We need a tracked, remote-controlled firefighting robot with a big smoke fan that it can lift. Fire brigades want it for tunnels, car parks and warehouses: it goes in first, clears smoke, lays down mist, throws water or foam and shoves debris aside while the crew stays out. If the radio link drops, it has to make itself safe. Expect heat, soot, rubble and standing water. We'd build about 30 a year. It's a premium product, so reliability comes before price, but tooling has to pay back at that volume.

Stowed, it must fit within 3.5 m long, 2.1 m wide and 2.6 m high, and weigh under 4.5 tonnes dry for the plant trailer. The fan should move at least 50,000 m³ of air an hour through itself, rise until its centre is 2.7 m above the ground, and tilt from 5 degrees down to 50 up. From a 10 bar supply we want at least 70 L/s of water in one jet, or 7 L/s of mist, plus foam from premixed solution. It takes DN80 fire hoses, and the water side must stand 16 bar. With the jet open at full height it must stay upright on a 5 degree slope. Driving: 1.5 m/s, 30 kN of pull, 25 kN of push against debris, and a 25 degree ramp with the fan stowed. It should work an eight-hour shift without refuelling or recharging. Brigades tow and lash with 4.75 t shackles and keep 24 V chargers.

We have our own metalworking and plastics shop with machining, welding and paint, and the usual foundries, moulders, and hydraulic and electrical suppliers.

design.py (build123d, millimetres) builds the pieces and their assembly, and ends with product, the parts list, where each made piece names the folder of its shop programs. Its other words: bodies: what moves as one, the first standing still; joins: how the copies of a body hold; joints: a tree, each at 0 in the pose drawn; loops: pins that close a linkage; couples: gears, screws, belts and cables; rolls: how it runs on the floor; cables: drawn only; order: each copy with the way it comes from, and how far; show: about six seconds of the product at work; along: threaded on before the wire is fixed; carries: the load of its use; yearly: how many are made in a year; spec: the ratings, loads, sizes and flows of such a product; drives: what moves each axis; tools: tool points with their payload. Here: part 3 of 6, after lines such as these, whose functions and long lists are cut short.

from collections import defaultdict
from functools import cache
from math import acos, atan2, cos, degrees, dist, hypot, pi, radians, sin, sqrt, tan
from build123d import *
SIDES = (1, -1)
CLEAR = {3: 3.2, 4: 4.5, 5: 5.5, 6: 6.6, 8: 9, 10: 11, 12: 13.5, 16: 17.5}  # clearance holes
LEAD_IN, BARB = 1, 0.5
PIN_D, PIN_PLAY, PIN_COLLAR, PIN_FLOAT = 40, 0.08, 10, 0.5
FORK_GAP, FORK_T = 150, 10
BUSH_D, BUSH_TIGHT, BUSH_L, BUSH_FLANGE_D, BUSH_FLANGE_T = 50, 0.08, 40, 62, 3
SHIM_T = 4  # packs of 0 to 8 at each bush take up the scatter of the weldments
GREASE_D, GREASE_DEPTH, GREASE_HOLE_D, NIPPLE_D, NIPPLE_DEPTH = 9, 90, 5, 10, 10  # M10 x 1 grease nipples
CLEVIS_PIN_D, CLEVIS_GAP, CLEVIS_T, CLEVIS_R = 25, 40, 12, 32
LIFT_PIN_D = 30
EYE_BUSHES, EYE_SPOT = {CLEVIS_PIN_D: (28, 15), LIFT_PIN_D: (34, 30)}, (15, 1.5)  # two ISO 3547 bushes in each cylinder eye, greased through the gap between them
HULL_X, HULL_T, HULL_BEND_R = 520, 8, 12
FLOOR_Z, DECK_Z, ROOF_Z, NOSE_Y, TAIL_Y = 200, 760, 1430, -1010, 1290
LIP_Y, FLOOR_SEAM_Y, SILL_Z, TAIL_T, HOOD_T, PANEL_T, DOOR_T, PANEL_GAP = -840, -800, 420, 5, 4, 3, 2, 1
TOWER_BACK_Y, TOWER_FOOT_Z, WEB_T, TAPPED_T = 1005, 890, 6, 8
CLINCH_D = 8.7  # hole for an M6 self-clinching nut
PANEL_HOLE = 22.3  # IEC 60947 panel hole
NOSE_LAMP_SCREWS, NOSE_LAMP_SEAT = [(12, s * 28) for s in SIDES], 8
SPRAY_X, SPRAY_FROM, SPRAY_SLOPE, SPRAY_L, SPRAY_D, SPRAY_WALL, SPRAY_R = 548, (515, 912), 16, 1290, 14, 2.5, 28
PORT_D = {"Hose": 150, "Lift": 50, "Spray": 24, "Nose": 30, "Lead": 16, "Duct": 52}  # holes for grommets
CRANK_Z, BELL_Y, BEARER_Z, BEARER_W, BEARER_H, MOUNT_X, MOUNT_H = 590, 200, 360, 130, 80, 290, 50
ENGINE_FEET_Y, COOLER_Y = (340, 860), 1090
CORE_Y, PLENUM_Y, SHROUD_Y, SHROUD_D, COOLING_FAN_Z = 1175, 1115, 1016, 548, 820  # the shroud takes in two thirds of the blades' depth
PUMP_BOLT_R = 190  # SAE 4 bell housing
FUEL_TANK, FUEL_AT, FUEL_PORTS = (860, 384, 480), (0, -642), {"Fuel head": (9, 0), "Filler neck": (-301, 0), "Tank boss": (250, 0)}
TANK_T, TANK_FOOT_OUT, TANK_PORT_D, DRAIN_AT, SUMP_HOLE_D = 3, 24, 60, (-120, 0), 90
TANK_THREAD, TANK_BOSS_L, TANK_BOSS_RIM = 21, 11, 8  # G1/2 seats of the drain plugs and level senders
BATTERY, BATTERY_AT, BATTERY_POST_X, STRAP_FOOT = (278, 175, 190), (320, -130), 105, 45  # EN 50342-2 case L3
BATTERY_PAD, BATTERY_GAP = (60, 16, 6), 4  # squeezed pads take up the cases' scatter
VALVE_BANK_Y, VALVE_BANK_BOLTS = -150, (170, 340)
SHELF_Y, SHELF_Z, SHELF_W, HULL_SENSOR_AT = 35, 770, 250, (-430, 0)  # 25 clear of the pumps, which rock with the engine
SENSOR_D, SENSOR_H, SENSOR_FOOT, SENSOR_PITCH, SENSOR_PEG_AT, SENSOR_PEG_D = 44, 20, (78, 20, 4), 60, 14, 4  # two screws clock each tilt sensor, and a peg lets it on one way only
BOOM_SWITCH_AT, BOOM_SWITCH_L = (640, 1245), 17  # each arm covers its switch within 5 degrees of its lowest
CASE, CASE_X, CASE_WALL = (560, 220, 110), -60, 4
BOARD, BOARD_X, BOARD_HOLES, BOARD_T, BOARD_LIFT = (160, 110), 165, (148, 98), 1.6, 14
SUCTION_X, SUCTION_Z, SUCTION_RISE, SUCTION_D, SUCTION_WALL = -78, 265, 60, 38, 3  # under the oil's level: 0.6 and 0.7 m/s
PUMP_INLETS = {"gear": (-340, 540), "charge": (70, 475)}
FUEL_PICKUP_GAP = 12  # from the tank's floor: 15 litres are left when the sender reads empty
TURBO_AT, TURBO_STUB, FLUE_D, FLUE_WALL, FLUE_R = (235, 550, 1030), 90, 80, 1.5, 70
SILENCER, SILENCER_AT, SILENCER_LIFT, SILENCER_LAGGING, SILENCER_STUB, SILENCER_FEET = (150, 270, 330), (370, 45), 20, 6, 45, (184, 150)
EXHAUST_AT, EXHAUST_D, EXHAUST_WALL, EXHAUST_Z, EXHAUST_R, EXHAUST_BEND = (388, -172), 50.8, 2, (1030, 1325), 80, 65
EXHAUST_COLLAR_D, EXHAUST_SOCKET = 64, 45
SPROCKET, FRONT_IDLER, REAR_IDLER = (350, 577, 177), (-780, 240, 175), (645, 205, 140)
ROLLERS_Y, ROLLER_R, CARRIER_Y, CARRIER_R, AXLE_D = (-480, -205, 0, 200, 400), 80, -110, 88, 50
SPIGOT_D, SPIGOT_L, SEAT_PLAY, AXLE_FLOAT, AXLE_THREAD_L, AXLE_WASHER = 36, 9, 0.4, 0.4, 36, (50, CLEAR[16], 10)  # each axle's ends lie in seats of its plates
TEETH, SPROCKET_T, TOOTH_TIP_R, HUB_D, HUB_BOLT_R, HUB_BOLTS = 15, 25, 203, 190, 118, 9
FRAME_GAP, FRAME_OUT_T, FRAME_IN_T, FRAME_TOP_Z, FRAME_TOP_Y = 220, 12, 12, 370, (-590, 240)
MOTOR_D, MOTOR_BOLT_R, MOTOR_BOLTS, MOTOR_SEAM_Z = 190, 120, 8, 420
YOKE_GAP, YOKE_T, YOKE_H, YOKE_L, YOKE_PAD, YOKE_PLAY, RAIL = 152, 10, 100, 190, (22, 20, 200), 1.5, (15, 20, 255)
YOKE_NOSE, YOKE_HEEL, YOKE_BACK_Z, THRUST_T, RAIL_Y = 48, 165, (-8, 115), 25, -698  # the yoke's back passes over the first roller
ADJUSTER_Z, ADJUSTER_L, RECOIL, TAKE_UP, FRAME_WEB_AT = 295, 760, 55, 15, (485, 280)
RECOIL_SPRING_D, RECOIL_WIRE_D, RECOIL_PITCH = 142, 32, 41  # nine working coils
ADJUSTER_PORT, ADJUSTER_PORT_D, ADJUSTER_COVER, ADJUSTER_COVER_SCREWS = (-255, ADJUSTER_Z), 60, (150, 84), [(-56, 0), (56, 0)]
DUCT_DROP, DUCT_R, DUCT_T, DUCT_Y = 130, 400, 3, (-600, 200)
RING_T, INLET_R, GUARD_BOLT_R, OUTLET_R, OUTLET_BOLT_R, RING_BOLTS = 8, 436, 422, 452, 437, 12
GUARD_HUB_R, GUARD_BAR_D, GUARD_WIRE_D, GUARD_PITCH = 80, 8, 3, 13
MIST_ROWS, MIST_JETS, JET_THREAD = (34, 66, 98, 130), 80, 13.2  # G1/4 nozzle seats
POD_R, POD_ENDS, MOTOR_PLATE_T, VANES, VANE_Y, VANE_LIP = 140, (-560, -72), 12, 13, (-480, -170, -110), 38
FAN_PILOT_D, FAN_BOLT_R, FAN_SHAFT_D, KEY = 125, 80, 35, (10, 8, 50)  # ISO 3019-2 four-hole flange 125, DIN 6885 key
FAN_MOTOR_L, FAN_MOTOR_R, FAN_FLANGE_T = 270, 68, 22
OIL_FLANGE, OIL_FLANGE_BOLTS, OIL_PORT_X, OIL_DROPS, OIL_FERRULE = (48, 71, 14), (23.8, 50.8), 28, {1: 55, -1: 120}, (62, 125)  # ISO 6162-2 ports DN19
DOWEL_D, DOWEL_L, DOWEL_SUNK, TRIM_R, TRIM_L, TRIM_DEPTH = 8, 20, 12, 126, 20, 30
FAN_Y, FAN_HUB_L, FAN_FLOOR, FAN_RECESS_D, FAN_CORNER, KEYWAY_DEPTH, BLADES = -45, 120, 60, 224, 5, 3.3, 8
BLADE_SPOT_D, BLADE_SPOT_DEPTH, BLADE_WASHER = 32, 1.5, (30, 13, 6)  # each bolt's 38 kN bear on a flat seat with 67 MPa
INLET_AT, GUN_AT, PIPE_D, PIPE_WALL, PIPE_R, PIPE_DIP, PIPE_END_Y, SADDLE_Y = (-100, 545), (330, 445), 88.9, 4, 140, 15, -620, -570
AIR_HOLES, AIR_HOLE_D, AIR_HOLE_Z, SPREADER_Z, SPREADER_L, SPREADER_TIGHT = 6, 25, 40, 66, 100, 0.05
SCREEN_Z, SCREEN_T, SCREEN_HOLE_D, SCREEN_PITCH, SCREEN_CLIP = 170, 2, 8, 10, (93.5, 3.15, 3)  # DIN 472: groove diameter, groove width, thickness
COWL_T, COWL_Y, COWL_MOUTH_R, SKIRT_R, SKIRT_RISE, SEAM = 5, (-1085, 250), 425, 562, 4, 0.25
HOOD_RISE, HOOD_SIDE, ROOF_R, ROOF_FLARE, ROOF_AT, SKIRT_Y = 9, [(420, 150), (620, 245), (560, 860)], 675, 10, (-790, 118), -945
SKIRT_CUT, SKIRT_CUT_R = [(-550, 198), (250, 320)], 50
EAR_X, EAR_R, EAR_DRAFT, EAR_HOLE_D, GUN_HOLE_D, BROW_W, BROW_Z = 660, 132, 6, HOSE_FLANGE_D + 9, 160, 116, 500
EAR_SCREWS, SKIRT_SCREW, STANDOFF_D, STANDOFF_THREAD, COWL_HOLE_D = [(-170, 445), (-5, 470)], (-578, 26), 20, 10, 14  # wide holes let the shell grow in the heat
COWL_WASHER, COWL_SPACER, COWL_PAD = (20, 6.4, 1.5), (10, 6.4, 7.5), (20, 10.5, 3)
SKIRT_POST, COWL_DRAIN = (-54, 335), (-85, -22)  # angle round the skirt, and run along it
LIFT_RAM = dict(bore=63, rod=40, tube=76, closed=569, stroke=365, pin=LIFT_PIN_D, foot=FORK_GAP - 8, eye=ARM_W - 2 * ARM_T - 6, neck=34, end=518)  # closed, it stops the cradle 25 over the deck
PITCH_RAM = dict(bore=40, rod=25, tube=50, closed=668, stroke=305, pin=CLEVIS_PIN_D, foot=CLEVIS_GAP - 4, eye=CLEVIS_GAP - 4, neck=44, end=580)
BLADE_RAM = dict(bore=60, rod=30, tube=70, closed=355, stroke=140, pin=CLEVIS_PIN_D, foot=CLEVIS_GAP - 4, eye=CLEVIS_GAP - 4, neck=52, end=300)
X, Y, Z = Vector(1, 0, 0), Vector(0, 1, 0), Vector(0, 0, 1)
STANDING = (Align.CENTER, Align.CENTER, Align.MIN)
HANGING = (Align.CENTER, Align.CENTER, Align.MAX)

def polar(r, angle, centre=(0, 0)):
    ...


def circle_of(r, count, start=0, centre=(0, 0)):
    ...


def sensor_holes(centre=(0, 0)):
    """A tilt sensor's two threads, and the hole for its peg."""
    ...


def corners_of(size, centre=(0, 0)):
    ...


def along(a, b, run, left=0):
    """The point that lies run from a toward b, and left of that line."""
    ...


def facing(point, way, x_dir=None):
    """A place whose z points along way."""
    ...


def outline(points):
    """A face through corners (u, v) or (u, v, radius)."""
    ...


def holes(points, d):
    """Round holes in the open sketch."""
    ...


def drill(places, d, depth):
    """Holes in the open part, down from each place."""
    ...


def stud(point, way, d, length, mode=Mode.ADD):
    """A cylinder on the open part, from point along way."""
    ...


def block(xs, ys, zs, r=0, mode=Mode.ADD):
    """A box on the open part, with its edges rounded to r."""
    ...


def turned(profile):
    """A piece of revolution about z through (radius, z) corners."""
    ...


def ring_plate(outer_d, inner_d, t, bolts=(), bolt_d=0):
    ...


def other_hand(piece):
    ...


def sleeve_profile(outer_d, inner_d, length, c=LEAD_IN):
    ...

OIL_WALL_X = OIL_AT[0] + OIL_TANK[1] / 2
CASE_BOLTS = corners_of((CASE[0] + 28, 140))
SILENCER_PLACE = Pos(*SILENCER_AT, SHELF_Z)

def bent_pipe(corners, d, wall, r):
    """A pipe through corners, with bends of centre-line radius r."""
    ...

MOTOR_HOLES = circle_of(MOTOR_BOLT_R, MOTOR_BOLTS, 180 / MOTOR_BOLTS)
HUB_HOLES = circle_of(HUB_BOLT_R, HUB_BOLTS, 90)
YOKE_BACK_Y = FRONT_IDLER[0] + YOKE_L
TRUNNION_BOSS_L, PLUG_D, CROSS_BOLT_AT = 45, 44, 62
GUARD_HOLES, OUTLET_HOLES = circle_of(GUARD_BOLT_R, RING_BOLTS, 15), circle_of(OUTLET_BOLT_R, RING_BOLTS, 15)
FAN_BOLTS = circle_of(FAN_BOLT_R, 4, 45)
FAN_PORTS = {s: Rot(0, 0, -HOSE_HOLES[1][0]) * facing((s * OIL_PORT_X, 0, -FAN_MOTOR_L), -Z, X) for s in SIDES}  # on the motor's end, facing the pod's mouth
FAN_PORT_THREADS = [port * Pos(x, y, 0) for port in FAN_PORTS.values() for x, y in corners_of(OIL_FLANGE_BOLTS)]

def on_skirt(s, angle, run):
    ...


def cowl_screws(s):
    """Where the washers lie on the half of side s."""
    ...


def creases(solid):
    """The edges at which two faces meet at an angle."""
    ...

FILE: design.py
@cache
def cowl_form(inset):
    """The left of the cowl as a solid, inset from its outer face. It runs on past mouth, tail and seam."""
    front, rear, past = COWL_Y[0] - 40, COWL_Y[1] + 40, -25

    def inside(edges):
        return [e for e in edges if front + 1 < (e @ 0.5).Y < rear - 1 and (e @ 0.5).X > past + 1]

    def lengthwise(solid):
        return sorted((e for e in inside(creases(solid)) if (e @ 0.5).Y > SKIRT_CUT[0][0]), key=lambda e: (e @ 0.5).Z)

    def nose(mouth_r):
        return Solid.make_cone(mouth_r - 50, mouth_r + 1400, 1450, Plane(origin=(0, COWL_Y[0] - 50, 0), x_dir=-X, z_dir=Y))

    with BuildPart() as form:
        with BuildSketch(Plane(origin=(0, -800, 0), x_dir=X, z_dir=(0, *polar(-1, HOOD_RISE)))):  # shoulders
            Polygon(*HOOD_SIDE, (-200, HOOD_SIDE[2][1]), (-200, HOOD_SIDE[0][1]), align=None)
            if inset:
                offset(amount=-inset, kind=Kind.INTERSECTION)
        extrude(amount=1300, both=True)
        roof = Plane(origin=(0, *ROOF_AT), x_dir=(0, *polar(1, -ROOF_FLARE)), z_dir=X)
        r, flare = ROOF_R - inset / cos(radians(ROOF_FLARE)), tan(radians(ROOF_FLARE))
        with BuildSketch(roof):  # arched roof
            Polygon((-600, 0), (-600, 600 * flare - r), (1400, -1400 * flare - r), (1400, 0), align=None)
        revolve(axis=Axis(roof.origin, roof.x_dir), mode=Mode.INTERSECT)
        with BuildSketch(Plane(origin=(0, SKIRT_Y, 0), x_dir=-X, z_dir=(0, *polar(1, SKIRT_RISE)))):  # skirt
            Circle(SKIRT_R - inset)
        extrude(amount=1400, both=True)
        block((past, 900), (front, rear), (-900, 900), mode=Mode.INTERSECT)
        add(nose(COWL_MOUTH_R + 30), mode=Mode.INTERSECT)
        fillet(lengthwise(form.part)[1:], 24 - inset)
        fillet(lengthwise(form.part), 16 + inset)
        add(nose(COWL_MOUTH_R - inset * sqrt(2)), mode=Mode.INTERSECT)
        fillet(inside(creases(form.part)), 18 - inset)
        with BuildPart() as ear:  # round the water inlet
            r = EAR_R - inset * (1 - sin(radians(EAR_DRAFT))) / cos(radians(EAR_DRAFT))
            with BuildSketch(Plane(origin=(EAR_X - inset, *INLET_AT), x_dir=(0, *polar(1, HOOD_RISE)), z_dir=X)):
                add(outline([(-r, -r, r - 100), (r, -r, r - 100), (r, r, r), (-r, r, r)]))
            extrude(amount=-400)
            draft([f for f in ear.faces() if abs(f.normal_at().X) < 0.1], Plane.YZ.offset(EAR_X - inset), EAR_DRAFT)
            fillet(ear.faces().sort_by(Axis.X)[-1].edges(), 15 - inset)
        fillet(inside(creases(form.part)), 8 + inset)
        with BuildSketch(Plane.XZ.offset(-front)):  # brow over the head lamp
            r = BROW_W / 2 - inset
            add(outline([(-r, 300), (r, 300), (r, BROW_Z + r, r), (-r, BROW_Z + r, r)]))
        extrude(amount=-260)
        block((past, 900), (front, rear), (-900, 900), mode=Mode.INTERSECT)
        fillet(inside(creases(form.part)), 12 + inset)
    return form.part


@cache
def make_left_cowl():
    (cut_y, cut_z), (end_y, end_z) = SKIRT_CUT
    with BuildPart() as cowl:
        add(cowl_form(0))
        block((SEAM, 900), COWL_Y, (-900, 900), mode=Mode.INTERSECT)
        add(cowl_form(COWL_T), mode=Mode.SUBTRACT)
        with BuildSketch(Plane.YZ):
            add(outline([(cut_y, -700), (end_y + 50, -700), along(*SKIRT_CUT, 860), (cut_y, cut_z, SKIRT_CUT_R)]))
        extrude(amount=700, both=True, mode=Mode.SUBTRACT)
        drill([facing((EAR_X, *INLET_AT), X)], EAR_HOLE_D, 10)
        drill([facing((GUN_AT[0], COWL_Y[0], GUN_AT[1]), -Y)], GUN_HOLE_D, 240)
        drill([*cowl_screws(1), on_skirt(1, *COWL_DRAIN)], COWL_HOLE_D, 10)
    return cowl.part


def make_right_cowl():
    return other_hand(make_left_cowl())


# ---------------------------------------------------------------- standard parts
# Bolts are of class 8.8 (M16: 10.9) and button screws of class 10.9; they are set with medium threadlocker, water fittings with thread sealant.
# Threadlocker cracks polycarbonate, so the cowl's screws go in dry, with 6 N m, and are locked by their nylon patch.
HEX_HEADS = {8: (13, 5.3), 10: (16, 6.4), 12: (18, 7.5), 16: (24, 10)}  # ISO 4017: across flats, height
BUTTON_HEADS = {3: (5.7, 1.65, 2), 6: (10.5, 3.3, 4)}  # ISO 7380: diameter, height, key
PANEL_THREAD, PANEL_NECK, STUD_L = 22, 16, 8


def hexagon(af, z, height, mode=Mode.ADD, turn=0):
    extrude(Pos(0, 0, z) * outline(circle_of(af / sqrt(3), 6, turn)), amount=height, mode=mode)


def hex_bolt(d, length):
    with BuildPart() as bolt:
        Cylinder(d / 2, length, align=HANGING)
        hexagon(HEX_HEADS[d][0], 0, HEX_HEADS[d][1])
    return bolt.part


def button_screw(d, length):
    head, height, key = BUTTON_HEADS[d]
    with BuildPart() as screw:
        add(turned([(0, -length), (d / 2, -length), (d / 2, 0), (head / 2, 0), (head / 2, 0.25 * height), (0.3 * head, height), (0, height)]))
        hexagon(key, 0.35 * height, height, Mode.SUBTRACT)
    return screw.part


def cap_screw(d, length):
    with BuildPart() as screw:
        add(turned([(0, -length), (d / 2, -length), (d / 2, 0), (d / 2 + 3, 0), (d / 2 + 3, 0.9 * d), (0.4 * d + 3, d), (0, d)]))
        hexagon(d - 2, 0.45 * d, d, Mode.SUBTRACT)
    return screw.part


def make_cap_screw_m10x30():
    return cap_screw(10, 30)


def make_cap_screw_m12x35():
    return cap_screw(12, 35)


def make_trim_screw():
    with BuildPart() as screw:
        Cylinder(6, TRIM_L, align=HANGING)
        hexagon(6, -7.8, 8, Mode.SUBTRACT)
    return screw.part


def hex_nut(d, height):
    with BuildPart() as nut:
        hexagon(HEX_HEADS[d][0], 0, height)
        drill([Pos(0, 0, height)], d, height)
    return nut.part


def make_nut_m10():
    return hex_nut(10, 8.4)


def make_nut_m16():
    return hex_nut(16, 14.8)


def make_bolt_m8x12():
    return hex_bolt(8, 12)


def make_bolt_m8x16():
    return hex_bolt(8, 16)


def make_bolt_m8x20():
    return hex_bolt(8, 20)


def make_bolt_m10x20():
    return hex_bolt(10, 20)


def make_bolt_m10x45():
    return hex_bolt(10, 45)


def make_bolt_m10x80():
    return hex_bolt(10, 80)


def make_bolt_m12x30():
    return hex_bolt(12, 30)


def make_bolt_m12x50():
    return hex_bolt(12, 50)


def make_bolt_m16x30():
    return hex_bolt(16, 30)


def make_bolt_m16x35():
    return hex_bolt(16, 35)


def make_bolt_m16x45():
    return hex_bolt(16, 45)


def make_bolt_m16x60():
    return hex_bolt(16, 60)


def make_screw_m3x8():
    return button_screw(3, 8)


def make_screw_m6x10():
    return button_screw(6, 10)


def make_screw_m6x12():
    return button_screw(6, 12)


def make_screw_m6x16():
    return button_screw(6, 16)


def make_cowl_screw():
    return button_screw(6, 16)


def make_cowl_washer():
    return ring_plate(*COWL_WASHER)


def make_cowl_spacer():
    return ring_plate(*COWL_SPACER)


def make_cowl_pad():
    return ring_plate(*COWL_PAD)


def make_blade_washer():
    return ring_plate(*BLADE_WASHER)


def make_axle_washer():  # it bridges the axle's seat under the bolt's 110 kN at 700 MPa, and presses the plate with 180 MPa at most
    return ring_plate(*AXLE_WASHER)


def make_shim_pack():  # picked to suit the measured fork, and stuck on with grease
    return ring_plate(BUSH_FLANGE_D - 2, PIN_D + 0.5, SHIM_T)


def make_clinch_nut():
    return turned([(3, -0.9), (CLINCH_D / 2, -0.9), (CLINCH_D / 2, 0), (5.5, 0), (5.5, 4), (3, 4)])


def make_wing_screw():
    with BuildPart() as screw:
        add(turned([(0, -12), (3, -12), (3, 0), (6.5, 0), (5.5, 8), (0, 8)]))
        for s in SIDES:
            with BuildSketch(Plane.XZ):
                with Locations((s * 11, 11.5)):
                    Circle(5.5)
                add(outline([(s * 2, 1.5), (s * 4, 1.5), (s * 13, 7), (s * 8, 15), (s * 2, 7)]))
            extrude(amount=1.5, both=True)
    return screw.part


def make_panel_nut():
    with BuildPart() as nut:
        hexagon(27, 0, 6)
        Cylinder(PANEL_THREAD / 2, 20, mode=Mode.SUBTRACT)
    return nut.part


def eye_bush(d):
    outer_d, length = EYE_BUSHES[d]
    return turned(sleeve_profile(outer_d, d, length, LEAD_IN / 2))


def make_lift_eye_bush():
    return eye_bush(LIFT_PIN_D)


def make_clevis_eye_bush():
    return eye_bush(CLEVIS_PIN_D)


def make_screen_clip():
    groove_d, _, t = SCREEN_CLIP
    eyes = [polar(groove_d / 2 - 5, -90 + s * 16) for s in SIDES]
    with BuildPart() as ring:
        with BuildSketch():
            Circle(groove_d / 2)
            holes([(0, -1.5)], groove_d - 12)
            Polygon((0, 0), polar(groove_d, -104), polar(groove_d, -76), align=None, mode=Mode.SUBTRACT)
            with Locations(*eyes):
                Circle(4.3)
            holes(eyes, 3.5)
        extrude(amount=t)
    return ring.part


def dowel(length, tight=0):
    r, c = (DOWEL_D + tight) / 2, DOWEL_D / 10
    return turned([(0, 0), (r - c, 0), (r, c), (r, length - c), (r - c, length), (0, length)])


def make_blade_dowel():
    return dowel(DOWEL_L)


def make_foam_spreader():
    return dowel(SPREADER_L, SPREADER_TIGHT)


def make_grease_nipple():
    with BuildPart() as nipple:
        hexagon(11, 0, 3, turn=30)
        add(turned([(0, -5.5), (NIPPLE_D / 2 - 0.6, -5.5), (NIPPLE_D / 2, -4.9), (NIPPLE_D / 2, 0), (3, 3), (2.45, 4.4), (2.45, 5.8), (3.25, 6.8), (3.25, 7.9), (1.6, 10.5),
                    (1, 10.5), (1, 10), (0, 10)]))
        with Locations((0, 0, 9.6)):
            Sphere(0.9)
        stud((0, 0, -5.5), Z, 2.5, 8.5, Mode.SUBTRACT)
    return nipple.part


def barbed(hole_d, wall):
    """The outline of a neck that snaps into a hole, from its tip to the wall's face."""
    r = hole_d / 2
    return [(r - BARB, -wall - 4), (r + BARB, -wall - 0.8), (r + BARB, -wall - 0.1), (r - 0.2, -wall - 0.1), (r - 0.2, 0)]


def make_hole_plug():
    r = PLUG_D / 2 - 0.2
    return turned([(0, 0), (r - 1.5, 0), (r - 1.5, -FORK_T - 4), *barbed(PLUG_D, FORK_T), (r + 3, 0), (r + 1, 2), (0, 2)])


def grommet(kind, wall, lining=4, lip=3, barb=0.8):
    r, bore = PORT_D[kind] / 2, PORT_D[kind] / 2 - lining
    return turned([(bore, -wall - lip, 1.5), (r - LEAD_IN, -wall - lip), (r + barb, -wall - 1), (r + barb, -wall), (r, -wall), (r, 0), (r + lip, 0), (r + lip, lip, 2.5), (bore, lip, 1.5)])


def make_hose_grommet():
    return grommet("Hose", FORK_T)


def make_lift_grommet():
    return grommet("Lift", FORK_T)


def make_spray_grommet():
    return grommet("Spray", FORK_T)

def make_nose_grommet():
    return grommet("Nose", HULL_T, lining=7)


def make_lead_grommet():
    return grommet("Lead", TAPPED_T)


def make_duct_grommet():
    return grommet("Duct", DUCT_T + 1, lining=10, lip=2.8)  # slit, it goes round the hose once the 41 mm nut is through the hole


def make_fan_key():
    with BuildPart() as key:
        with BuildSketch():
            SlotOverall(KEY[2], KEY[0])
        extrude(amount=KEY[1])
        chamfer(key.faces().filter_by(Plane.XY).edges(), 0.5)
    return key.part


# ---------------------------------------------------------------- bought units: running gear
HUB_FACE = FRAME_GAP / 2 - SPROCKET_T / 2


def make_travel_motor():
    with BuildPart() as motor:
        stud((0, 0, 0), X, 280, 25)
        stud((0, 0, 0), -X, MOTOR_D - 0.1, 130)
        block((-205, -125), (-62, 62), (-62, 62), 10)  # brake and relief valve block
        stud((25, 0, 0), X, 120, 110)
        stud((70, 0, 0), X, 140, 30)
        drill([facing((0, y, z), -X) for y, z in MOTOR_HOLES], 16, 25)
    return motor.part


def make_travel_hub():
    with BuildPart() as hub:
        add(turned([(60.05, 27), (104, 27), (104, HUB_FACE - 25), (140, HUB_FACE - 25), (140, HUB_FACE), (HUB_D / 2 - 0.1, HUB_FACE), (HUB_D / 2 - 0.1, 222), (88, 225),
                    (88, 238, 4), (0, 238), (0, 136), (60.05, 136), (60.05, 100.1), (70.05, 100.1), (70.05, 69.9), (60.05, 69.9)]), rotation=(0, 90, 0))
        drill([facing((HUB_FACE, y, z), X) for y, z in HUB_HOLES], 16, 25)
        drill([facing((238, 0, z), X) for z in (0, -60)], 16, 3)  # oil plugs
    return hub.part


def axle_ends(gap):
    return [facing((0, 0, s * (gap / 2 + SPIGOT_L)), s * Z) for s in SIDES]


def axle(gap):
    """A wheel's shaft for plates that stand gap apart."""
    r, e, c, shoulder, end = AXLE_D / 2, SPIGOT_D / 2, LEAD_IN / 2, (gap - AXLE_FLOAT) / 2, gap / 2 + SPIGOT_L
    half = [(r + 6, 10), (r, 10), (r, shoulder - c), (r - c, shoulder), (e, shoulder), (e, end - c), (e - c, end), (0, end)]
    with BuildPart() as shaft:
        add(turned(half + [(u, -v) for u, v in half[::-1]]))
        drill(axle_ends(gap), 16, AXLE_THREAD_L)
    return shaft.part


def twin_wheel(r, width):
    b, hub, w = AXLE_D / 2 + 0.05, 40, width / 2
    half = [(r - 36, 44), (r, 50), (r, w - 3), (r - 3, w), (r - 16, w), (r - 20, w - 12), (hub + 4, w - 12), (hub, w), (b, w), (b, 10.1), (b + 6, 10.1)]
    return turned(half + [(u, -v) for u, v in half[::-1]])


def make_roller_shaft():
    return axle(FRAME_GAP)


def make_track_roller():
    return twin_wheel(ROLLER_R, FRAME_GAP - 16)


def make_carrier_shaft():
    with BuildPart() as shaft:
        add(axle(FRAME_GAP + AXLE_FLOAT))
        stud((0, 0, FRAME_GAP / 2 - 15), Z, AXLE_D + 2, AXLE_THREAD_L, Mode.SUBTRACT)  # it is held at one end only
    return shaft.part


def make_carrier_roller():
    return twin_wheel(CARRIER_R, FRAME_GAP - 40)


def make_rear_idler_shaft():
    return axle(FRAME_GAP)


def make_rear_idler():
    return twin_wheel(REAR_IDLER[2], FRAME_GAP - 16)


def make_front_idler_shaft():
    return axle(YOKE_GAP)


def make_front_idler():
    return twin_wheel(FRONT_IDLER[2], YOKE_GAP - 6)


ADJUSTER_ROD_R, ADJUSTER_BORE_R, ADJUSTER_FOOT, ADJUSTER_PISTON = 22, 30, 36, (165, 215)


def make_track_adjuster():  # grease cylinder, in line with its caged recoil spring
    rod, bore, mouth = ADJUSTER_ROD_R + 0.05, ADJUSTER_BORE_R + 0.05, ADJUSTER_FOOT + RECOIL + 10
    gland, floor, valve = ADJUSTER_PISTON[0] - TAKE_UP, ADJUSTER_PISTON[1] + RECOIL, ADJUSTER_PORT[0] - YOKE_BACK_Y - THRUST_T
    seat, heel, wire = valve + 20, ADJUSTER_L - 14, RECOIL_WIRE_D
    rim, core = RECOIL_SPRING_D / 2, RECOIL_SPRING_D / 2 - wire
    coils = [p for z in range(seat + 8, heel - wire, RECOIL_PITCH) for p in ((core, z), (rim, z, wire / 2), (rim, z + wire, wire / 2), (core, z + wire))]
    with BuildPart() as adjuster:
        add(turned([(0, floor), (bore, floor), (bore, gland), (rod, gland), (rod, mouth), (42, mouth), (42, seat - 10), (rim, seat - 10), (rim, seat), (core, seat), *coils,
                    (core, heel), (rim - 4, heel), (rim - 4, ADJUSTER_L), (0, ADJUSTER_L)]))
        stud((0, 0, valve), X, 16, 85)  # grease valve
        drill([Pos(0, 0, ADJUSTER_L)], 16, 28)
    return adjuster.part


def make_adjuster_rod():
    rod, bore, (near, far) = ADJUSTER_ROD_R, ADJUSTER_BORE_R, ADJUSTER_PISTON
    return turned([(8, 0), (50, 0), (50, 16), (rod, ADJUSTER_FOOT), (rod, near), (bore, near), (bore, far), (0, far), (0, 28), (8, 28)])


# ---------------------------------------------------------------- bought units: oil cylinders stand on their foot pin, which lies along x
PISTON_L, RAM_BASE = 36, 14


def eye_nipple(ram):
    return facing((0, EYE_SPOT[1] - ram["pin"], 0), -Y)


def ram_eye(ram, width, neck):
    stud((-width / 2, 0, 0), X, 2 * ram["pin"], width)
    block((-ram["rod"] / 2, ram["rod"] / 2), (-0.7 * ram["pin"], 0.7 * ram["pin"]), (0, neck))
    stud((-width / 2, 0, 0), X, EYE_BUSHES[ram["pin"]][0], width, Mode.SUBTRACT)
    drill([eye_nipple(ram) * Pos(0, 0, EYE_SPOT[1])], *EYE_SPOT)
    drill([eye_nipple(ram)], NIPPLE_D, ram["pin"])


def ram_barrel(ram):
    r, b, g, neck, end = ram["tube"] / 2, ram["bore"] / 2, ram["rod"] / 2 + 0.05, ram["neck"], ram["end"]
    floor = neck + RAM_BASE
    top = floor + ram["stroke"] + PISTON_L
    with BuildPart() as barrel:
        add(turned([(0, neck), (r - 5, neck), (r, neck + 5), (r, end - 32), (r + 2, end - 30), (r + 2, end - 2), (r, end), (g, end), (g, top), (b, top), (b, floor), (0, floor)]))
        ram_eye(ram, ram["foot"], neck + 1)
    return barrel.part


def ram_rod(ram):
    """Its origin is the pin of its eye."""
    tail = ram["neck"] + RAM_BASE - ram["closed"]
    with BuildPart() as rod:
        stud((0, 0, tail), Z, ram["bore"] - 0.1, PISTON_L)
        stud((0, 0, tail), Z, ram["rod"] - 0.02, -tail - ram["pin"] - 2)
        ram_eye(ram, ram["eye"], -ram["pin"] - 5)
    return rod.part


def holding_valve(ram, z, out):
    """A counterbalance block on its two steel pipes."""
    r = ram["tube"] / 2
    with BuildPart() as valve:
        block((-22, 22), (-out - 22, -out + 22), (z - 70, z + 70), 3)
        stud((0, -out, z - 92), Z, 24, 184)
        stud((0, -out, z - 112), Z, 12, 224)
        for s in SIDES:
            add(bent_pipe([(0, -out, z + s * 45), (0, -r - 28, z + s * 45), (0, -r + 8, z + s * 70)], 12, 0, 18))
        stud((0, 0, 0), Z, ram["tube"], ram["end"], Mode.SUBTRACT)
    return valve.part


def make_lift_ram_barrel():
    return ram_barrel(LIFT_RAM)


def make_lift_ram_rod():
    return ram_rod(LIFT_RAM)


def make_lift_ram_valve():
    return holding_valve(LIFT_RAM, 380, 84)


def make_pitch_ram_barrel():
    return ram_barrel(PITCH_RAM)


def make_pitch_ram_rod():
    return ram_rod(PITCH_RAM)


def make_pitch_ram_valve():
    return holding_valve(PITCH_RAM, 118, 86)


def make_blade_ram_barrel():
    return ram_barrel(BLADE_RAM)


def make_blade_ram_rod():
    return ram_rod(BLADE_RAM)


# ---------------------------------------------------------------- bought units: power pack
FOOT_T = 15
FOOT_TOP = BEARER_Z + MOUNT_H + FOOT_T
PUMP_HOLES = circle_of(PUMP_BOLT_R, 8, 22.5)
BUFFER_L, BUFFER_Z = 30, 1240
BUFFER_Y = TAIL_Y - TAIL_T - BUFFER_L
SILENCER_INLET = Vector(SILENCER_AT[0], SILENCER_AT[1] + SILENCER[1] / 2, TURBO_AT[2])
FLUE_WAY = (SILENCER_INLET - Vector(TURBO_AT)).normalized()


def make_diesel_engine():
    """Its origin lies on the crankshaft, at the face of the bell housing."""
    foot = FOOT_TOP - CRANK_Z
    with BuildPart() as engine:
        add(turned([(0, 0), (205, 0), (205, 70), (160, 110), (0, 110)]), rotation=(-90, 0, 0))
        block((-150, 150), (100, 720), (-90, 330), 18)  # crankcase
        block((-120, 120), (130, 690), (-210, -70), 25)  # sump
        block((-125, 125), (110, 710), (310, 440), 10)  # head
        block((-90, 90), (125, 695), (420, 520), 28)  # rocker cover
        stud((0, 600, 510), Z, 55, 30)
        block((120, 195), (170, 650), (350, 415), 20)  # exhaust manifold
        block((-200, -120), (170, 650), (345, 425), 22)  # inlet manifold
        stud((235, 330, 440), Y, 150, 150)  # turbocharger
        stud((235, 340, 440), Y, 70, 200)
        stud(Vector(TURBO_AT) - Vector(0, BELL_Y, CRANK_Z), FLUE_WAY, FLUE_D, TURBO_STUB)
        stud((215, 560, 170), Y, 140, 190)  # alternator
        stud((195, 190, 20), Y, 105, 250)  # starter
        block((-245, -140), (380, 600), (90, 240), 14)  # injection pump
        block((-185, -140), (130, 300), (262, 332), 5)  # control unit: governor, and the speed, oil pressure and coolant senders
        stud((-180, 165, 297), -X, 26, 25)  # its keyed CAN socket
        stud((-192, 260, 60), Z, 95, 190)  # fuel filter
        stud((0, 710, 0), Y, 170, 55)  # crank pulley
        stud((0, 710, 230), Y, 130, 140)  # water pump and fan
        for k in range(7):
            with Locations(Pos(0, 822, 230) * Rot(0, 360 * k / 7, 0) * Pos(150, 0, 0) * Rot(25, 0, 0)):
                Box(210, 4, 100)
        for s in SIDES:
            for y in ENGINE_FEET_Y:
                block((s * 110, s * (MOUNT_X + 45)), (y - BELL_Y - 45, y - BELL_Y + 45), (foot - FOOT_T, foot))
                block((s * 110, s * 215), (y - BELL_Y - 12, y - BELL_Y + 12), (foot - 1, -50))
                drill([Pos(s * MOUNT_X, y - BELL_Y, foot)], CLEAR[12], FOOT_T)
        drill([facing((x, 0, z), -Y) for x, z in PUMP_HOLES], 12, 22)
    return engine.part


def make_air_cleaner():
    with BuildPart() as cleaner:
        add(turned([(0, 0), (85, 0, 12), (105, 15, 4), (105, 60), (98, 60), (98, 380, 15), (0, 380)]), rotation=(-90, 0, 0))
        stud((0, 300, 0), -Z, 66, 175)
        stud((0, 120, 0), Z, 80, 130)
    return cleaner.part


def make_engine_mount():
    return turned([(0, -37), (6, -37), (6, 0), (37.5, 0), (37.5, MOUNT_H), (6, MOUNT_H), (6, MOUNT_H - 18), (0, MOUNT_H - 18)])


def make_cooler_buffer():
    return turned([(0, 9), (4, 9), (4, 0), (15, 0), (15, BUFFER_L), (4, BUFFER_L), (4, BUFFER_L - 9), (0, BUFFER_L - 9)])


def make_pump_stack():
    with BuildPart() as pumps:
        add(turned([(0, 0), (205, 0), (205, FOOT_T), (120, FOOT_T), (90, 50), (0, 50)]), rotation=(90, 0, 0))
        for y in (-45, -205):  # the two travel pumps
            block((-100, 100), (y, y - 155), (-95, 90), 18)
            block((-55, 55), (y - 35, y - 115), (85, 112), 5)
        stud((0, -40, 0), -Y, 140, 400)
        block((-85, 85), (-365, -500), (-80, 85), 20)  # fan pump
        block((-55, 55), (-495, -570), (-62, 62), 25)  # gear pump for the cylinders
        for y, z in PUMP_INLETS.values():
            block((SUCTION_X - 24, 0), (y - BELL_Y - 24, y - BELL_Y + 24), (z - CRANK_Z + 15, z - CRANK_Z + 60), 6)
            stud((SUCTION_X, y - BELL_Y, z - CRANK_Z), Z, SUCTION_D, 20)
            stud((SUCTION_X, y - BELL_Y, z - CRANK_Z), Z, SUCTION_D - 2 * SUCTION_WALL, 40, Mode.SUBTRACT)
        drill([facing((x, -FOOT_T, z), -Y) for x, z in PUMP_HOLES], CLEAR[12], FOOT_T)
    return pumps.part


def make_cooler_pack():
    core, plenum, mouth, fan_z = CORE_Y - COOLER_Y, PLENUM_Y - COOLER_Y, SHROUD_Y - COOLER_Y, COOLING_FAN_Z - BEARER_Z - MOUNT_H
    with BuildPart() as cooler:
        block((-417, 417), (plenum, core + 2), (82, 733))  # the plenum spreads the fan's air over both cores
        block((-414, 414), (plenum + 3, core), (85, 730), mode=Mode.SUBTRACT)
        stud((0, mouth, fan_z), Y, SHROUD_D + 8, plenum - mouth + 2)  # fan shroud
        stud((0, mouth, fan_z), Y, SHROUD_D, core - mouth - 1, Mode.SUBTRACT)
        block((-420, 420), (-35, core + 90), (0, FOOT_T))
        for xs in ((-415, 115), (125, 415)):  # coolant and oil, side by side
            block(xs, (core, core + 80), (70, 740))
            block(xs, (core - 10, core + 90), (FOOT_T - 5, 84), 8)
            block(xs, (core - 10, core + 90), (731, 805), 8)
        with Locations(*[(0, core + 80, z) for z in range(110, 720, 30)]):
            Box(900, 10, 14, mode=Mode.SUBTRACT)
        stud((-150, core + 40, 800), Z, 55, 30)
        for s in SIDES:  # lugs for the upper buffers
            block((s * MOUNT_X - 25, s * MOUNT_X + 25), (BUFFER_Y - COOLER_Y - HULL_T, BUFFER_Y - COOLER_Y), (800, 848))
            drill([facing((s * MOUNT_X, BUFFER_Y - COOLER_Y, BUFFER_Z - BEARER_Z - MOUNT_H), Y)], CLEAR[8], HULL_T)
        drill([Pos(s * MOUNT_X, 0, FOOT_T) for s in SIDES], CLEAR[12], FOOT_T)
    return cooler.part


def make_valve_bank():
    with BuildPart() as bank:
        block((-100, 100), (-185, 185), (0, HULL_T))
        block((-55, 55), (-150, 150), (HULL_T, 100))
        for y in range(-125, 126, 50):  # inlet, lift, pitch, blade with lock and shock valves, brakes, end cover
            block((-62, 62), (y - 24, y + 24), (HULL_T - 4, 120), 3)
            if abs(y) < 100:
                stud((-122, y, 60), X, 42, 244)
        drill([Pos(x, y, HULL_T) for x, y in corners_of(VALVE_BANK_BOLTS)], CLEAR[8], HULL_T)
    return bank.part


def silencer_form(lagging, wall):
    """The silencer with its inlet and outlet as a solid, inset from its outer faces."""
    (width, length, height), (x, y), seat = SILENCER, (a - b for a, b in zip(EXHAUST_AT, SILENCER_AT)), EXHAUST_Z[0] - SHELF_Z
    low, neck = SILENCER_LIFT + width / 2, EXHAUST_D / 2 + FLUE_WALL - wall
    cone = low + FLUE_R + 5
    with BuildPart() as form:
        with BuildSketch(Plane.XZ):
            with Locations((0, SILENCER_LIFT + height / 2)):
                SlotOverall(height - 2 * lagging, width - 2 * lagging, rotation=90)
        extrude(amount=length / 2 - lagging, both=True)
        stud(SILENCER_INLET - SILENCER_PLACE.position - FLUE_WAY * SILENCER_STUB, FLUE_WAY, FLUE_D - 2 * wall, SILENCER_STUB + 30)
        add(bent_pipe([(x, 0, low), (x, y, low), (x, y, cone)], FLUE_D - 2 * wall, 0, FLUE_R))
        with Locations((x, y, 0)):
            add(turned([(0, cone), (FLUE_D / 2 - wall, cone), (neck - wall, seat - 30), (neck - wall, seat), (0, seat)]))
        stud((x, y, seat), Z, 2 * neck, EXHAUST_SOCKET)
    return form.part


def make_silencer():
    (x, y), top = (a - b for a, b in zip(EXHAUST_AT, SILENCER_AT)), EXHAUST_Z[0] + EXHAUST_SOCKET - SHELF_Z
    with BuildPart() as silencer:
        add(silencer_form(0, 0))
        stud((x, y, top - 3), -Z, EXHAUST_COLLAR_D, 36)  # band clamp, tightened through the left side door
        block((x - 16, x + 16), (y, y + EXHAUST_COLLAR_D / 2 + 14), (top - 31, top - 11), 4)
        for s in SIDES:
            foot = s * SILENCER_FEET[1] / 2
            block((-SILENCER_FEET[0] / 2 - 12, SILENCER_FEET[0] / 2 + 12), (foot - 20, foot + 20), (0, WEB_T))
            block((-55, 55), (foot - 3, foot + 3), (0, SILENCER_LIFT + 30))
        add(silencer_form(SILENCER_LAGGING, FLUE_WALL), mode=Mode.SUBTRACT)
        drill([Pos(*bolt, WEB_T) for bolt in corners_of(SILENCER_FEET)], CLEAR[6], WEB_T)
    return silencer.part


def make_filler_neck():
    return turned([(26, -12), (30, -12), (30, 0), (38, 0), (38, 3), (30, 3), (30, 45), (40, 45), (40, 74, 3), (32, 74), (30, 60), (10, 60), (10, 74, 3), (0, 74), (0, 50), (26, 50)])


def make_tank_head():
    return turned([(12, -400), (16, -400), (16, -160), (30, -150), (30, 0), (46, 0), (46, 36, 8), (0, 36), (0, 0), (12, 0)])


def make_fuel_head():
    end = FUEL_PICKUP_GAP - FUEL_TANK[2]
    with BuildPart() as head:
        add(turned([(5, end), (6, end), (6, -8), (30, -8), (30, 0), (46, 0), (46, 36, 8), (0, 36), (0, 0), (5, 0)]))
        stud((18, 0, 0), -Z, 10, FUEL_TANK[2] / 2)  # return tube
        stud((18, 0, 0), -Z, 8, FUEL_TANK[2] / 2, Mode.SUBTRACT)
    return head.part


def make_suction_elbow():
    reach = SUCTION_X - OIL_WALL_X
    return bent_pipe([(0, 0, -8), (0, 0, reach), (0, SUCTION_RISE, reach)], SUCTION_D, SUCTION_WALL, 45)


def make_tank_boss():
    b, r, sunk = TANK_THREAD / 2, TANK_PORT_D / 2, TANK_BOSS_RIM - TANK_BOSS_L
    return turned([(b, sunk), (r, sunk), (r, 0), (r + 5, 0), (r + 5, TANK_BOSS_RIM), (b, TANK_BOSS_RIM)])


def make_drain_plug():
    with BuildPart() as plug:
        add(turned([(0, -TANK_BOSS_L), (TANK_THREAD / 2, -TANK_BOSS_L), (TANK_THREAD / 2, 0), (13, 0), (13, 4), (0, 4)]))
        hexagon(10, -3.5, 8, Mode.SUBTRACT)
    return plug.part


def make_level_sender():
    with BuildPart() as sender:
        add(turned([(0, -430), (8, -430), (8, -TANK_BOSS_L), (TANK_THREAD / 2, -TANK_BOSS_L), (TANK_THREAD / 2, 0), (13, 0), (13, 34, 3), (0, 34)]))
        hexagon(30, 0, 10)
    return sender.part


def make_battery():
    with BuildPart() as battery:
        block((-BATTERY[0] / 2, BATTERY[0] / 2), (-BATTERY[1] / 2, BATTERY[1] / 2), (0, BATTERY[2]), 5)
        for s in SIDES:
            stud((s * BATTERY_POST_X, 0, BATTERY[2]), Z, 18, 18)
    return battery.part


def make_battery_pad():
    with BuildPart() as pad:
        Box(*BATTERY_PAD, align=STANDING)
    return pad.part


# ---------------------------------------------------------------- bought units: electrics
MODULES_X, MODULE_SCREWS, LID_SCREWS = (-175, -10), [(0, -72), (0, 72)], corners_of((CASE[0] - 24, CASE[1] - 24))
GLANDS_X, GLAND_Z, GLAND_BORE = range(-240, 241, 40), 72, 15


def make_control_case():
    with BuildPart() as case:
        with BuildSketch():
            RectangleRounded(*CASE[:2], 10)
        extrude(amount=CASE[2])
        with BuildSketch(Plane.XY.offset(CASE_WALL)):
            RectangleRounded(CASE[0] - 2 * CASE_WALL, CASE[1] - 2 * CASE_WALL, 6)
            holes(LID_SCREWS, 22)
        extrude(amount=CASE[2], mode=Mode.SUBTRACT)
        for x, y in CASE_BOLTS:
            block((x - 15, x + 15), (y - 15, y + 15), (0, WEB_T))
        seats = [(x, y, 6) for x in MODULES_X for _, y in MODULE_SCREWS] + [(x, y, 3) for x, y in corners_of(BOARD_HOLES, (BOARD_X, 0))]
        for x, y, d in seats:
            stud((x, y, 0), Z, 2.4 * d, BOARD_LIFT)
            drill([Pos(x, y, BOARD_LIFT)], d, 9)
        for x in GLANDS_X:
            stud((x, CASE[1] / 2, GLAND_Z), Y, 26, 18)
        drill([facing((x, CASE[1] / 2 + 18, GLAND_Z), Y) for x in GLANDS_X], GLAND_BORE, 23)
        drill([Pos(x, y, WEB_T) for x, y in CASE_BOLTS], CLEAR[6], WEB_T)
        drill([Pos(x, y, CASE[2]) for x, y in LID_SCREWS], 6, 12)
    return case.part


def make_control_case_lid():
    with BuildPart() as lid:
        with BuildSketch():
            RectangleRounded(*CASE[:2], 10)
            holes(LID_SCREWS, CLEAR[6])
        extrude(amount=PANEL_T)
    return lid.part


def module(width, height):
    with BuildPart() as unit:
        block((-width / 2, width / 2), (-82, 82), (0, PANEL_T))
        block((-width / 2 + 2, width / 2 - 2), (-60, 60), (0, height), 2)
        block((-width / 2 + 12, width / 2 - 12), (-40, 10), (height - 2, height + 32), 2)  # keyed plug
        drill([Pos(x, y, PANEL_T) for x, y in MODULE_SCREWS], CLEAR[6], PANEL_T)
    return unit.part


def make_controller():
    return module(170, 40)


def make_radio_unit():
    return module(130, 38)


def panel_unit(profile, behind=0):
    """A round unit for a 22 mm panel hole, with its terminals behind the neck."""
    return turned([(0, -PANEL_NECK - behind), (9, -PANEL_NECK - behind), *[(9, -PANEL_NECK)] * bool(behind), (PANEL_THREAD / 2, 1 - PANEL_NECK), (PANEL_THREAD / 2, 0), *profile])


# Emergency stop button
EMERGENCY_STOP_D = 22  # threaded body in the hole
EMERGENCY_STOP_COLLAR = 29.5  # collar diameter
EMERGENCY_STOP_COLLAR_H = 11  # collar height
EMERGENCY_STOP_HEAD = 40  # mushroom head diameter
EMERGENCY_STOP_HEAD_H = 19  # head height
EMERGENCY_STOP_RISE = 39  # head's top above the panel, without a key
EMERGENCY_STOP_TRAVEL = 5  # travel to the latch
EMERGENCY_STOP_KEY_D = 0  # lock barrel in the head, 0 for twist release
EMERGENCY_STOP_PANEL = 2  # panel thickness that it is drawn for
EMERGENCY_STOP_MAX_PANEL = 5  # thickest panel
EMERGENCY_STOP_NUT = 29  # fixing ring diameter
EMERGENCY_STOP_NUT_H = 6  # fixing ring height
EMERGENCY_STOP_DEEP = 47  # depth behind the panel's front, without solder tabs
EMERGENCY_STOP_BLOCK_W = 10  # width of one contact block
EMERGENCY_STOP_BLOCK_L = 38  # length of the contact blocks
EMERGENCY_STOP_BLOCKS = 2  # contact blocks side by side
EMERGENCY_STOP_SCREW = 5.5  # head of a terminal screw, turned from behind (0: solder tabs)
EMERGENCY_STOP_TERM_W = 0  # solder tab's width (0: screw terminals)
EMERGENCY_STOP_TERM_T = 0  # solder tab's thickness
EMERGENCY_STOP_TERM_L = 0  # solder tab's length


def make_emergency_stop_body():
    with BuildPart() as body:
        Cylinder(EMERGENCY_STOP_COLLAR / 2, EMERGENCY_STOP_COLLAR_H, align=(Align.CENTER, Align.CENTER, Align.MIN))
        fillet(body.edges().group_by(Axis.Z)[-1], 1.2)
        Cylinder(EMERGENCY_STOP_D / 2, EMERGENCY_STOP_MAX_PANEL + EMERGENCY_STOP_NUT_H + 2, rotation=(180, 0, 0), align=(Align.CENTER, Align.CENTER, Align.MIN))
        with Locations((0, 0, EMERGENCY_STOP_COLLAR_H)):
            Cylinder(0.41 * EMERGENCY_STOP_D + 0.15, 2 * EMERGENCY_STOP_TRAVEL + 2, mode=Mode.SUBTRACT)  # the head's stem slides here
    return body.part


def make_emergency_stop_head():
    with BuildPart() as head:
        with Locations((0, 0, EMERGENCY_STOP_RISE - EMERGENCY_STOP_HEAD_H / 2)):
            Cylinder(EMERGENCY_STOP_HEAD / 2, EMERGENCY_STOP_HEAD_H)
        fillet(head.edges().group_by(Axis.Z)[-1], 0.5 * EMERGENCY_STOP_HEAD_H)
        fillet(head.edges().group_by(Axis.Z)[0], 1.5)
        with Locations((0, 0, EMERGENCY_STOP_COLLAR_H - 0.8)):
            Cylinder(0.41 * EMERGENCY_STOP_D, EMERGENCY_STOP_RISE - EMERGENCY_STOP_COLLAR_H - 2, align=(Align.CENTER, Align.CENTER, Align.MIN))
        if EMERGENCY_STOP_KEY_D:
            with Locations((0, 0, EMERGENCY_STOP_RISE - 1)):
                Cylinder(EMERGENCY_STOP_KEY_D / 2, 5, align=(Align.CENTER, Align.CENTER, Align.MIN))
            with Locations((0, 0, EMERGENCY_STOP_RISE + 4)):
                Box(2, 0.55 * EMERGENCY_STOP_KEY_D, 6, mode=Mode.SUBTRACT)  # keyway
        else:
            with BuildSketch(Plane.XY.offset(EMERGENCY_STOP_RISE)):  # arrows that show the way to turn
                for a in (0, 120, 240):
                    SlotArc(CenterArc((0, 0), 0.19 * EMERGENCY_STOP_HEAD, a, 60), 0.035 * EMERGENCY_STOP_HEAD)
                    with Locations(Location((0.19 * EMERGENCY_STOP_HEAD * cos(radians(a)), 0.19 * EMERGENCY_STOP_HEAD * sin(radians(a)), 0), (0, 0, a + 30))):
                        RegularPolygon(0.07 * EMERGENCY_STOP_HEAD, 3)
            extrude(amount=-0.7, mode=Mode.SUBTRACT)
    return head.part


def make_emergency_stop_nut():
    with BuildPart() as nut:
        with Locations((0, 0, -EMERGENCY_STOP_PANEL - EMERGENCY_STOP_NUT_H / 2)):
            Cylinder(EMERGENCY_STOP_NUT / 2, EMERGENCY_STOP_NUT_H)
            with PolarLocations(EMERGENCY_STOP_NUT / 2, 12):
                Cylinder(0.05 * EMERGENCY_STOP_NUT, EMERGENCY_STOP_NUT_H, mode=Mode.SUBTRACT)
            Cylinder(EMERGENCY_STOP_D / 2, EMERGENCY_STOP_NUT_H, mode=Mode.SUBTRACT)
    return nut.part


def make_emergency_stop_contacts():
    top = -EMERGENCY_STOP_MAX_PANEL - EMERGENCY_STOP_NUT_H - 2
    with BuildPart() as contacts:
        with Locations((0, 0, top - 3)):
            Box(EMERGENCY_STOP_COLLAR, EMERGENCY_STOP_COLLAR, 6)  # coupling on the body's end
        fillet(contacts.edges().filter_by(Axis.Z), 2)
        with Locations((0, 0, (top - 6 - EMERGENCY_STOP_DEEP) / 2)):
            with GridLocations(EMERGENCY_STOP_BLOCK_W, 0, EMERGENCY_STOP_BLOCKS, 1):
                Box(EMERGENCY_STOP_BLOCK_W - 0.3, EMERGENCY_STOP_BLOCK_L, EMERGENCY_STOP_DEEP + top - 6)
        if EMERGENCY_STOP_SCREW:
            with GridLocations(EMERGENCY_STOP_BLOCK_W, EMERGENCY_STOP_BLOCK_L, EMERGENCY_STOP_BLOCKS, 2):
                with Locations((0, 0, 8 - EMERGENCY_STOP_DEEP)):
                    Box(4.5, 12, 4.5, mode=Mode.SUBTRACT)  # the wire goes in at the block's end
            with GridLocations(EMERGENCY_STOP_BLOCK_W, EMERGENCY_STOP_BLOCK_L - 10, EMERGENCY_STOP_BLOCKS, 2):
                with Locations((0, 0, -EMERGENCY_STOP_DEEP)):
                    Cylinder(EMERGENCY_STOP_SCREW / 2 + 0.5, 6, mode=Mode.SUBTRACT)
                with Locations((0, 0, 2.2 - EMERGENCY_STOP_DEEP)):
                    Cylinder(EMERGENCY_STOP_SCREW / 2, 2.4)  # terminal screw, sunk
                with Locations((0, 0, 1 - EMERGENCY_STOP_DEEP)):
                    Box(EMERGENCY_STOP_SCREW, 1, 1.6, mode=Mode.SUBTRACT)
        else:
            with Locations((0, 0, -EMERGENCY_STOP_DEEP - EMERGENCY_STOP_TERM_L / 2)):
                with GridLocations(EMERGENCY_STOP_BLOCK_W, EMERGENCY_STOP_BLOCK_L - 1.6 * EMERGENCY_STOP_TERM_W, EMERGENCY_STOP_BLOCKS, 2):
                    Box(EMERGENCY_STOP_TERM_W, EMERGENCY_STOP_TERM_T, EMERGENCY_STOP_TERM_L)
    return contacts.part


def make_feed_fuse():
    return panel_unit([(14, 0), (14, 5), (11, 5), (11, 22, 2), (0, 22)], 30)


def make_charging_socket():  # with its cap on
    return panel_unit([(17, 0), (17, 6), (14, 6), (14, 24, 3), (0, 24)], 30)


def make_battery_fuse():  # on a terminal clamp
    with BuildPart() as fuse:
        block((-16, 16), (-16, 52), (2, 30), 3)
        stud((0, 0, 0), Z, 18, 18, Mode.SUBTRACT)
    return fuse.part


def make_isolator():
    with BuildPart() as switch:
        add(panel_unit([(30, 0), (30, 22, 5), (0, 22)], 30))
        block((-28, 28), (-6, 6), (18, 42), 3)
    return switch.part


def make_operator_panel():
    with BuildPart() as panel:
        add(panel_unit([(20, 0), (20, 10), (0, 10)], 10))
        block((-135, 135), (-75, 75), (0, 36), 6)
        block((-120, 50), (-58, 58), (34, 40), mode=Mode.SUBTRACT)
        with Locations(*[(x, y, 36) for x in (75, 110) for y in (-42, 0, 42)]):
            Cylinder(12, 6)
    return panel.part


def make_rear_camera():
    return panel_unit([(26, 0), (26, 44, 4), (15, 44), (13, 40), (0, 40)], 8)


def make_gas_detector():
    return panel_unit([(34, 0), (34, 26, 4), (18, 26), (18, 44, 3), (0, 44)], 8)


def make_alarm_beacon():
    return panel_unit([(42, 0), (42, 14), (38, 14), (34, 45, 16), (0, 45)], 8)


def make_range_sensor():
    return turned([(0, -24), (9, -24), *barbed(PANEL_HOLE, PANEL_T), (19, 0), (19, 7, 3), (11, 7), (10, 5), (0, 5)])


def make_pan_tilt_camera():
    with BuildPart() as camera:
        add(panel_unit([(48, 0), (48, 20), (58, 22), (58, 192, 42), (0, 192)], 6))
        stud((0, -20, 128), -Y, 66, 43)
        drill([facing((0, -63, 128), -Y)], 50, 4)
    return camera.part


def stud_unit(profile, d=STUD_L):
    """A round unit on a stud as long as it is thick."""
    return turned([(0, -d), (d / 2, -d), (d / 2, 0), *profile])


def make_head_camera():
    return stud_unit([(28, 0), (35, 8), (35, 92, 3), (17, 92), (14, 80), (0, 80)])


def make_aerial():
    return stud_unit([(14, 0), (14, 30), (8, 45), (7, 335, 5), (0, 335)])


LENS_D, LAMP_L, NOSE_LAMP = 66, 52, (112, 84, 100)


def make_work_lamp():
    return stud_unit([(14, 0), (14, 10), (38, 22), (38, LAMP_L + 4), (LENS_D / 2, LAMP_L + 4), (LENS_D / 2, LAMP_L), (0, LAMP_L)])


def make_work_lamp_lens():
    with BuildPart() as lens:
        Cylinder(LENS_D / 2, 3, align=STANDING)
        with Locations(*[(x, y, 3) for x, y in [(0, 0), *circle_of(21, 6)]]):
            Cone(9, 5, 4, align=STANDING)
    return lens.part


def make_nose_lamp():
    width, depth, height = NOSE_LAMP
    with BuildPart() as lamp:
        block((0, width), (-depth / 2, depth / 2), (-height / 2, height / 2), 6)
        block((8, width - 8), (-depth, 10 - depth / 2), (8 - height / 2, height / 2 - 8), mode=Mode.SUBTRACT)
        for d, depth in ((CLEAR[6], width), (12, width - NOSE_LAMP_SEAT)):
            drill([facing((width, y, z), X) for y, z in NOSE_LAMP_SCREWS], d, depth)
    return lamp.part


def make_nose_lamp_lens():
    return make_work_lamp_lens()


def make_relay_board():
    with BuildPart() as board:
        with BuildSketch():
            Rectangle(*BOARD)
            holes(corners_of(BOARD_HOLES), CLEAR[3])
        extrude(amount=BOARD_T)
    return board.part


def make_junction_box():
    return stud_unit([(35, 0), (35, 34, 4), (0, 34)], 5)


def make_tilt_sensor():
    (screws, _), ([peg], _) = sensor_holes()
    with BuildPart() as sensor:
        with BuildSketch():
            SlotOverall(*SENSOR_FOOT[:2])
            holes(screws, CLEAR[6])
        extrude(amount=SENSOR_FOOT[2])
        add(turned([(0, 0), (SENSOR_D / 2, 0), (SENSOR_D / 2, SENSOR_H, 4), (0, SENSOR_H)]))
        stud((*peg, 0), -Z, SENSOR_PEG_D, SENSOR_PEG_D)
    return sensor.part


def make_boom_switch():
    return panel_unit([(15, 0), (15, BOOM_SWITCH_L, 2), (0, BOOM_SWITCH_L)], 14)


# ---------------------------------------------------------------- bought units: fan drive and water fittings
SHAFT_SHOULDER = FAN_Y - POD_ENDS[1]
SHAFT_END = SHAFT_SHOULDER + FAN_FLOOR - 2
KEY_SEAT = facing((FAN_SHAFT_D / 2 - 5, 0, FAN_FLOOR / 2 - 1), X, Z)


def make_inlet_guard():  # 10 mm gaps, 110 mm from the blades: ISO 13857
    with BuildPart() as guard:
        Cylinder(GUARD_HUB_R, GUARD_BAR_D + 1, align=STANDING)
        for x, y in GUARD_HOLES:
            stud((x, y, GUARD_BAR_D / 2 + 0.5), (-x, -y, 0), GUARD_BAR_D, GUARD_BOLT_R - GUARD_HUB_R / 2)
            stud((x, y, 0), Z, 22, GUARD_BAR_D + 1)
        with BuildSketch(Plane.XZ):
            with Locations(*[(r, GUARD_BAR_D + 0.5) for r in range(GUARD_HUB_R + 11, DUCT_R + 5, GUARD_PITCH)]):
                RegularPolygon(GUARD_WIRE_D / 2, 6)
        revolve(axis=Axis.Z)
        drill([Pos(x, y, GUARD_BAR_D + 1) for x, y in GUARD_HOLES], CLEAR[8], GUARD_BAR_D + 1)
    return guard.part


def make_fan_motor():
    pilot = FAN_PILOT_D / 2 - 0.05
    with BuildPart() as motor:
        block((-73, 73), (-73, 73), (-FAN_FLANGE_T, 0))
        add(turned([(0, -FAN_MOTOR_L), (FAN_MOTOR_R, -FAN_MOTOR_L, 4), (FAN_MOTOR_R, -110), (60, -100), (60, 0), (pilot, 0), (pilot, MOTOR_PLATE_T - LEAD_IN),
                    (pilot - LEAD_IN, MOTOR_PLATE_T), (0, MOTOR_PLATE_T)]))
        add(turned([(0, -81), (32.05, -81), (32.05, -59.9), (25.05, -59.9), (25.05, 20), (0, 20)]), mode=Mode.SUBTRACT)
        drill([Pos(x, y, 0) for x, y in FAN_BOLTS], 14, FAN_FLANGE_T)
        drill(FAN_PORTS.values(), 19, 25)
        drill(FAN_PORT_THREADS, 10, 20)
    return motor.part


def motor_hose_end(s):
    (width, length, t), drop, (start, end) = OIL_FLANGE, OIL_DROPS[s], (r - s * OIL_PORT_X for r in OIL_FERRULE)
    with BuildPart() as fitting:
        block((-width / 2, width / 2), (-length / 2, length / 2), (0, t))
        drill([Pos(0, 0, t)], 22, t)
        stud((start, 0, drop), X, 38, end - start)
        stud((start, 0, drop), X, 22, end - start, Mode.SUBTRACT)
        add(bent_pipe([(0, 0, 0), (0, 0, drop), (end, 0, drop)], 26, 4, 30))
        drill([Pos(x, y, t) for x, y in corners_of(OIL_FLANGE_BOLTS)], CLEAR[10], t)
    return fitting.part


def make_feed_hose_end():
    return motor_hose_end(1)


def make_return_hose_end():
    return motor_hose_end(-1)

def make_fan_motor_shaft():
    r = FAN_SHAFT_D / 2 - 0.02
    with BuildPart() as shaft:
        add(turned([(0, -80.9), (32, -80.9), (32, -60), (25, -60), (25, SHAFT_SHOULDER), (r, SHAFT_SHOULDER), (r, SHAFT_END - 1), (r - 1, SHAFT_END), (0, SHAFT_END)]))
        with BuildSketch(Plane(Pos(0, 0, SHAFT_SHOULDER) * KEY_SEAT)):
            SlotOverall(KEY[2], KEY[0])
        extrude(amount=KEY[1], mode=Mode.SUBTRACT)
        drill([Pos(0, 0, SHAFT_END)], 12, 28)
    return shaft.part


def jet(thread, neck, af, height):
    with BuildPart() as nozzle:
        hexagon(af, 0, 0.45 * height)
        add(turned([(0, -neck), (thread / 2, -neck), (thread / 2, 0.45 * height), (0.3 * thread, height), (0, height)]))
        Cylinder(0.6, 3 * height, mode=Mode.SUBTRACT)
    return nozzle.part


def make_mist_nozzle():
    return jet(JET_THREAD, 8, 15, 13)


def make_spray_nozzle():
    return jet(6 - 0.04, 4, 10, 12)


CLAMP_REACH, CLAMP_CAP, CLAMP_SCREWS = SPRAY_X - HULL_X, 3.5, [(s * 16, 0) for s in SIDES]


def make_pipe_clamp():
    with BuildPart() as clamp:
        stud((0, 0, -STUD_L - 2), Z, 8, CLAMP_REACH)
        hexagon(17, 0, 10)
        block((-22, 22), (-9, 9), (CLAMP_REACH - 13, CLAMP_REACH - 0.5))
        stud((0, -15, CLAMP_REACH), Y, SPRAY_D, 30, Mode.SUBTRACT)
        drill([Pos(x, y, CLAMP_REACH) for x, y in CLAMP_SCREWS], 6, 13)
    return clamp.part


def make_pipe_clamp_cap():
    with BuildPart() as cap:
        block((-22, 22), (-9, 9), (CLAMP_REACH, CLAMP_REACH + CLAMP_CAP))
        stud((0, -9, CLAMP_REACH), Y, SPRAY_D + 6, 18)
        block((-22, 22), (-9, 9), (0, CLAMP_REACH + 0.5), mode=Mode.SUBTRACT)
        stud((0, -15, CLAMP_REACH), Y, SPRAY_D, 30, Mode.SUBTRACT)
        drill([Pos(x, y, CLAMP_REACH + CLAMP_CAP) for x, y in CLAMP_SCREWS], CLEAR[6], CLAMP_CAP)
    return cap.part
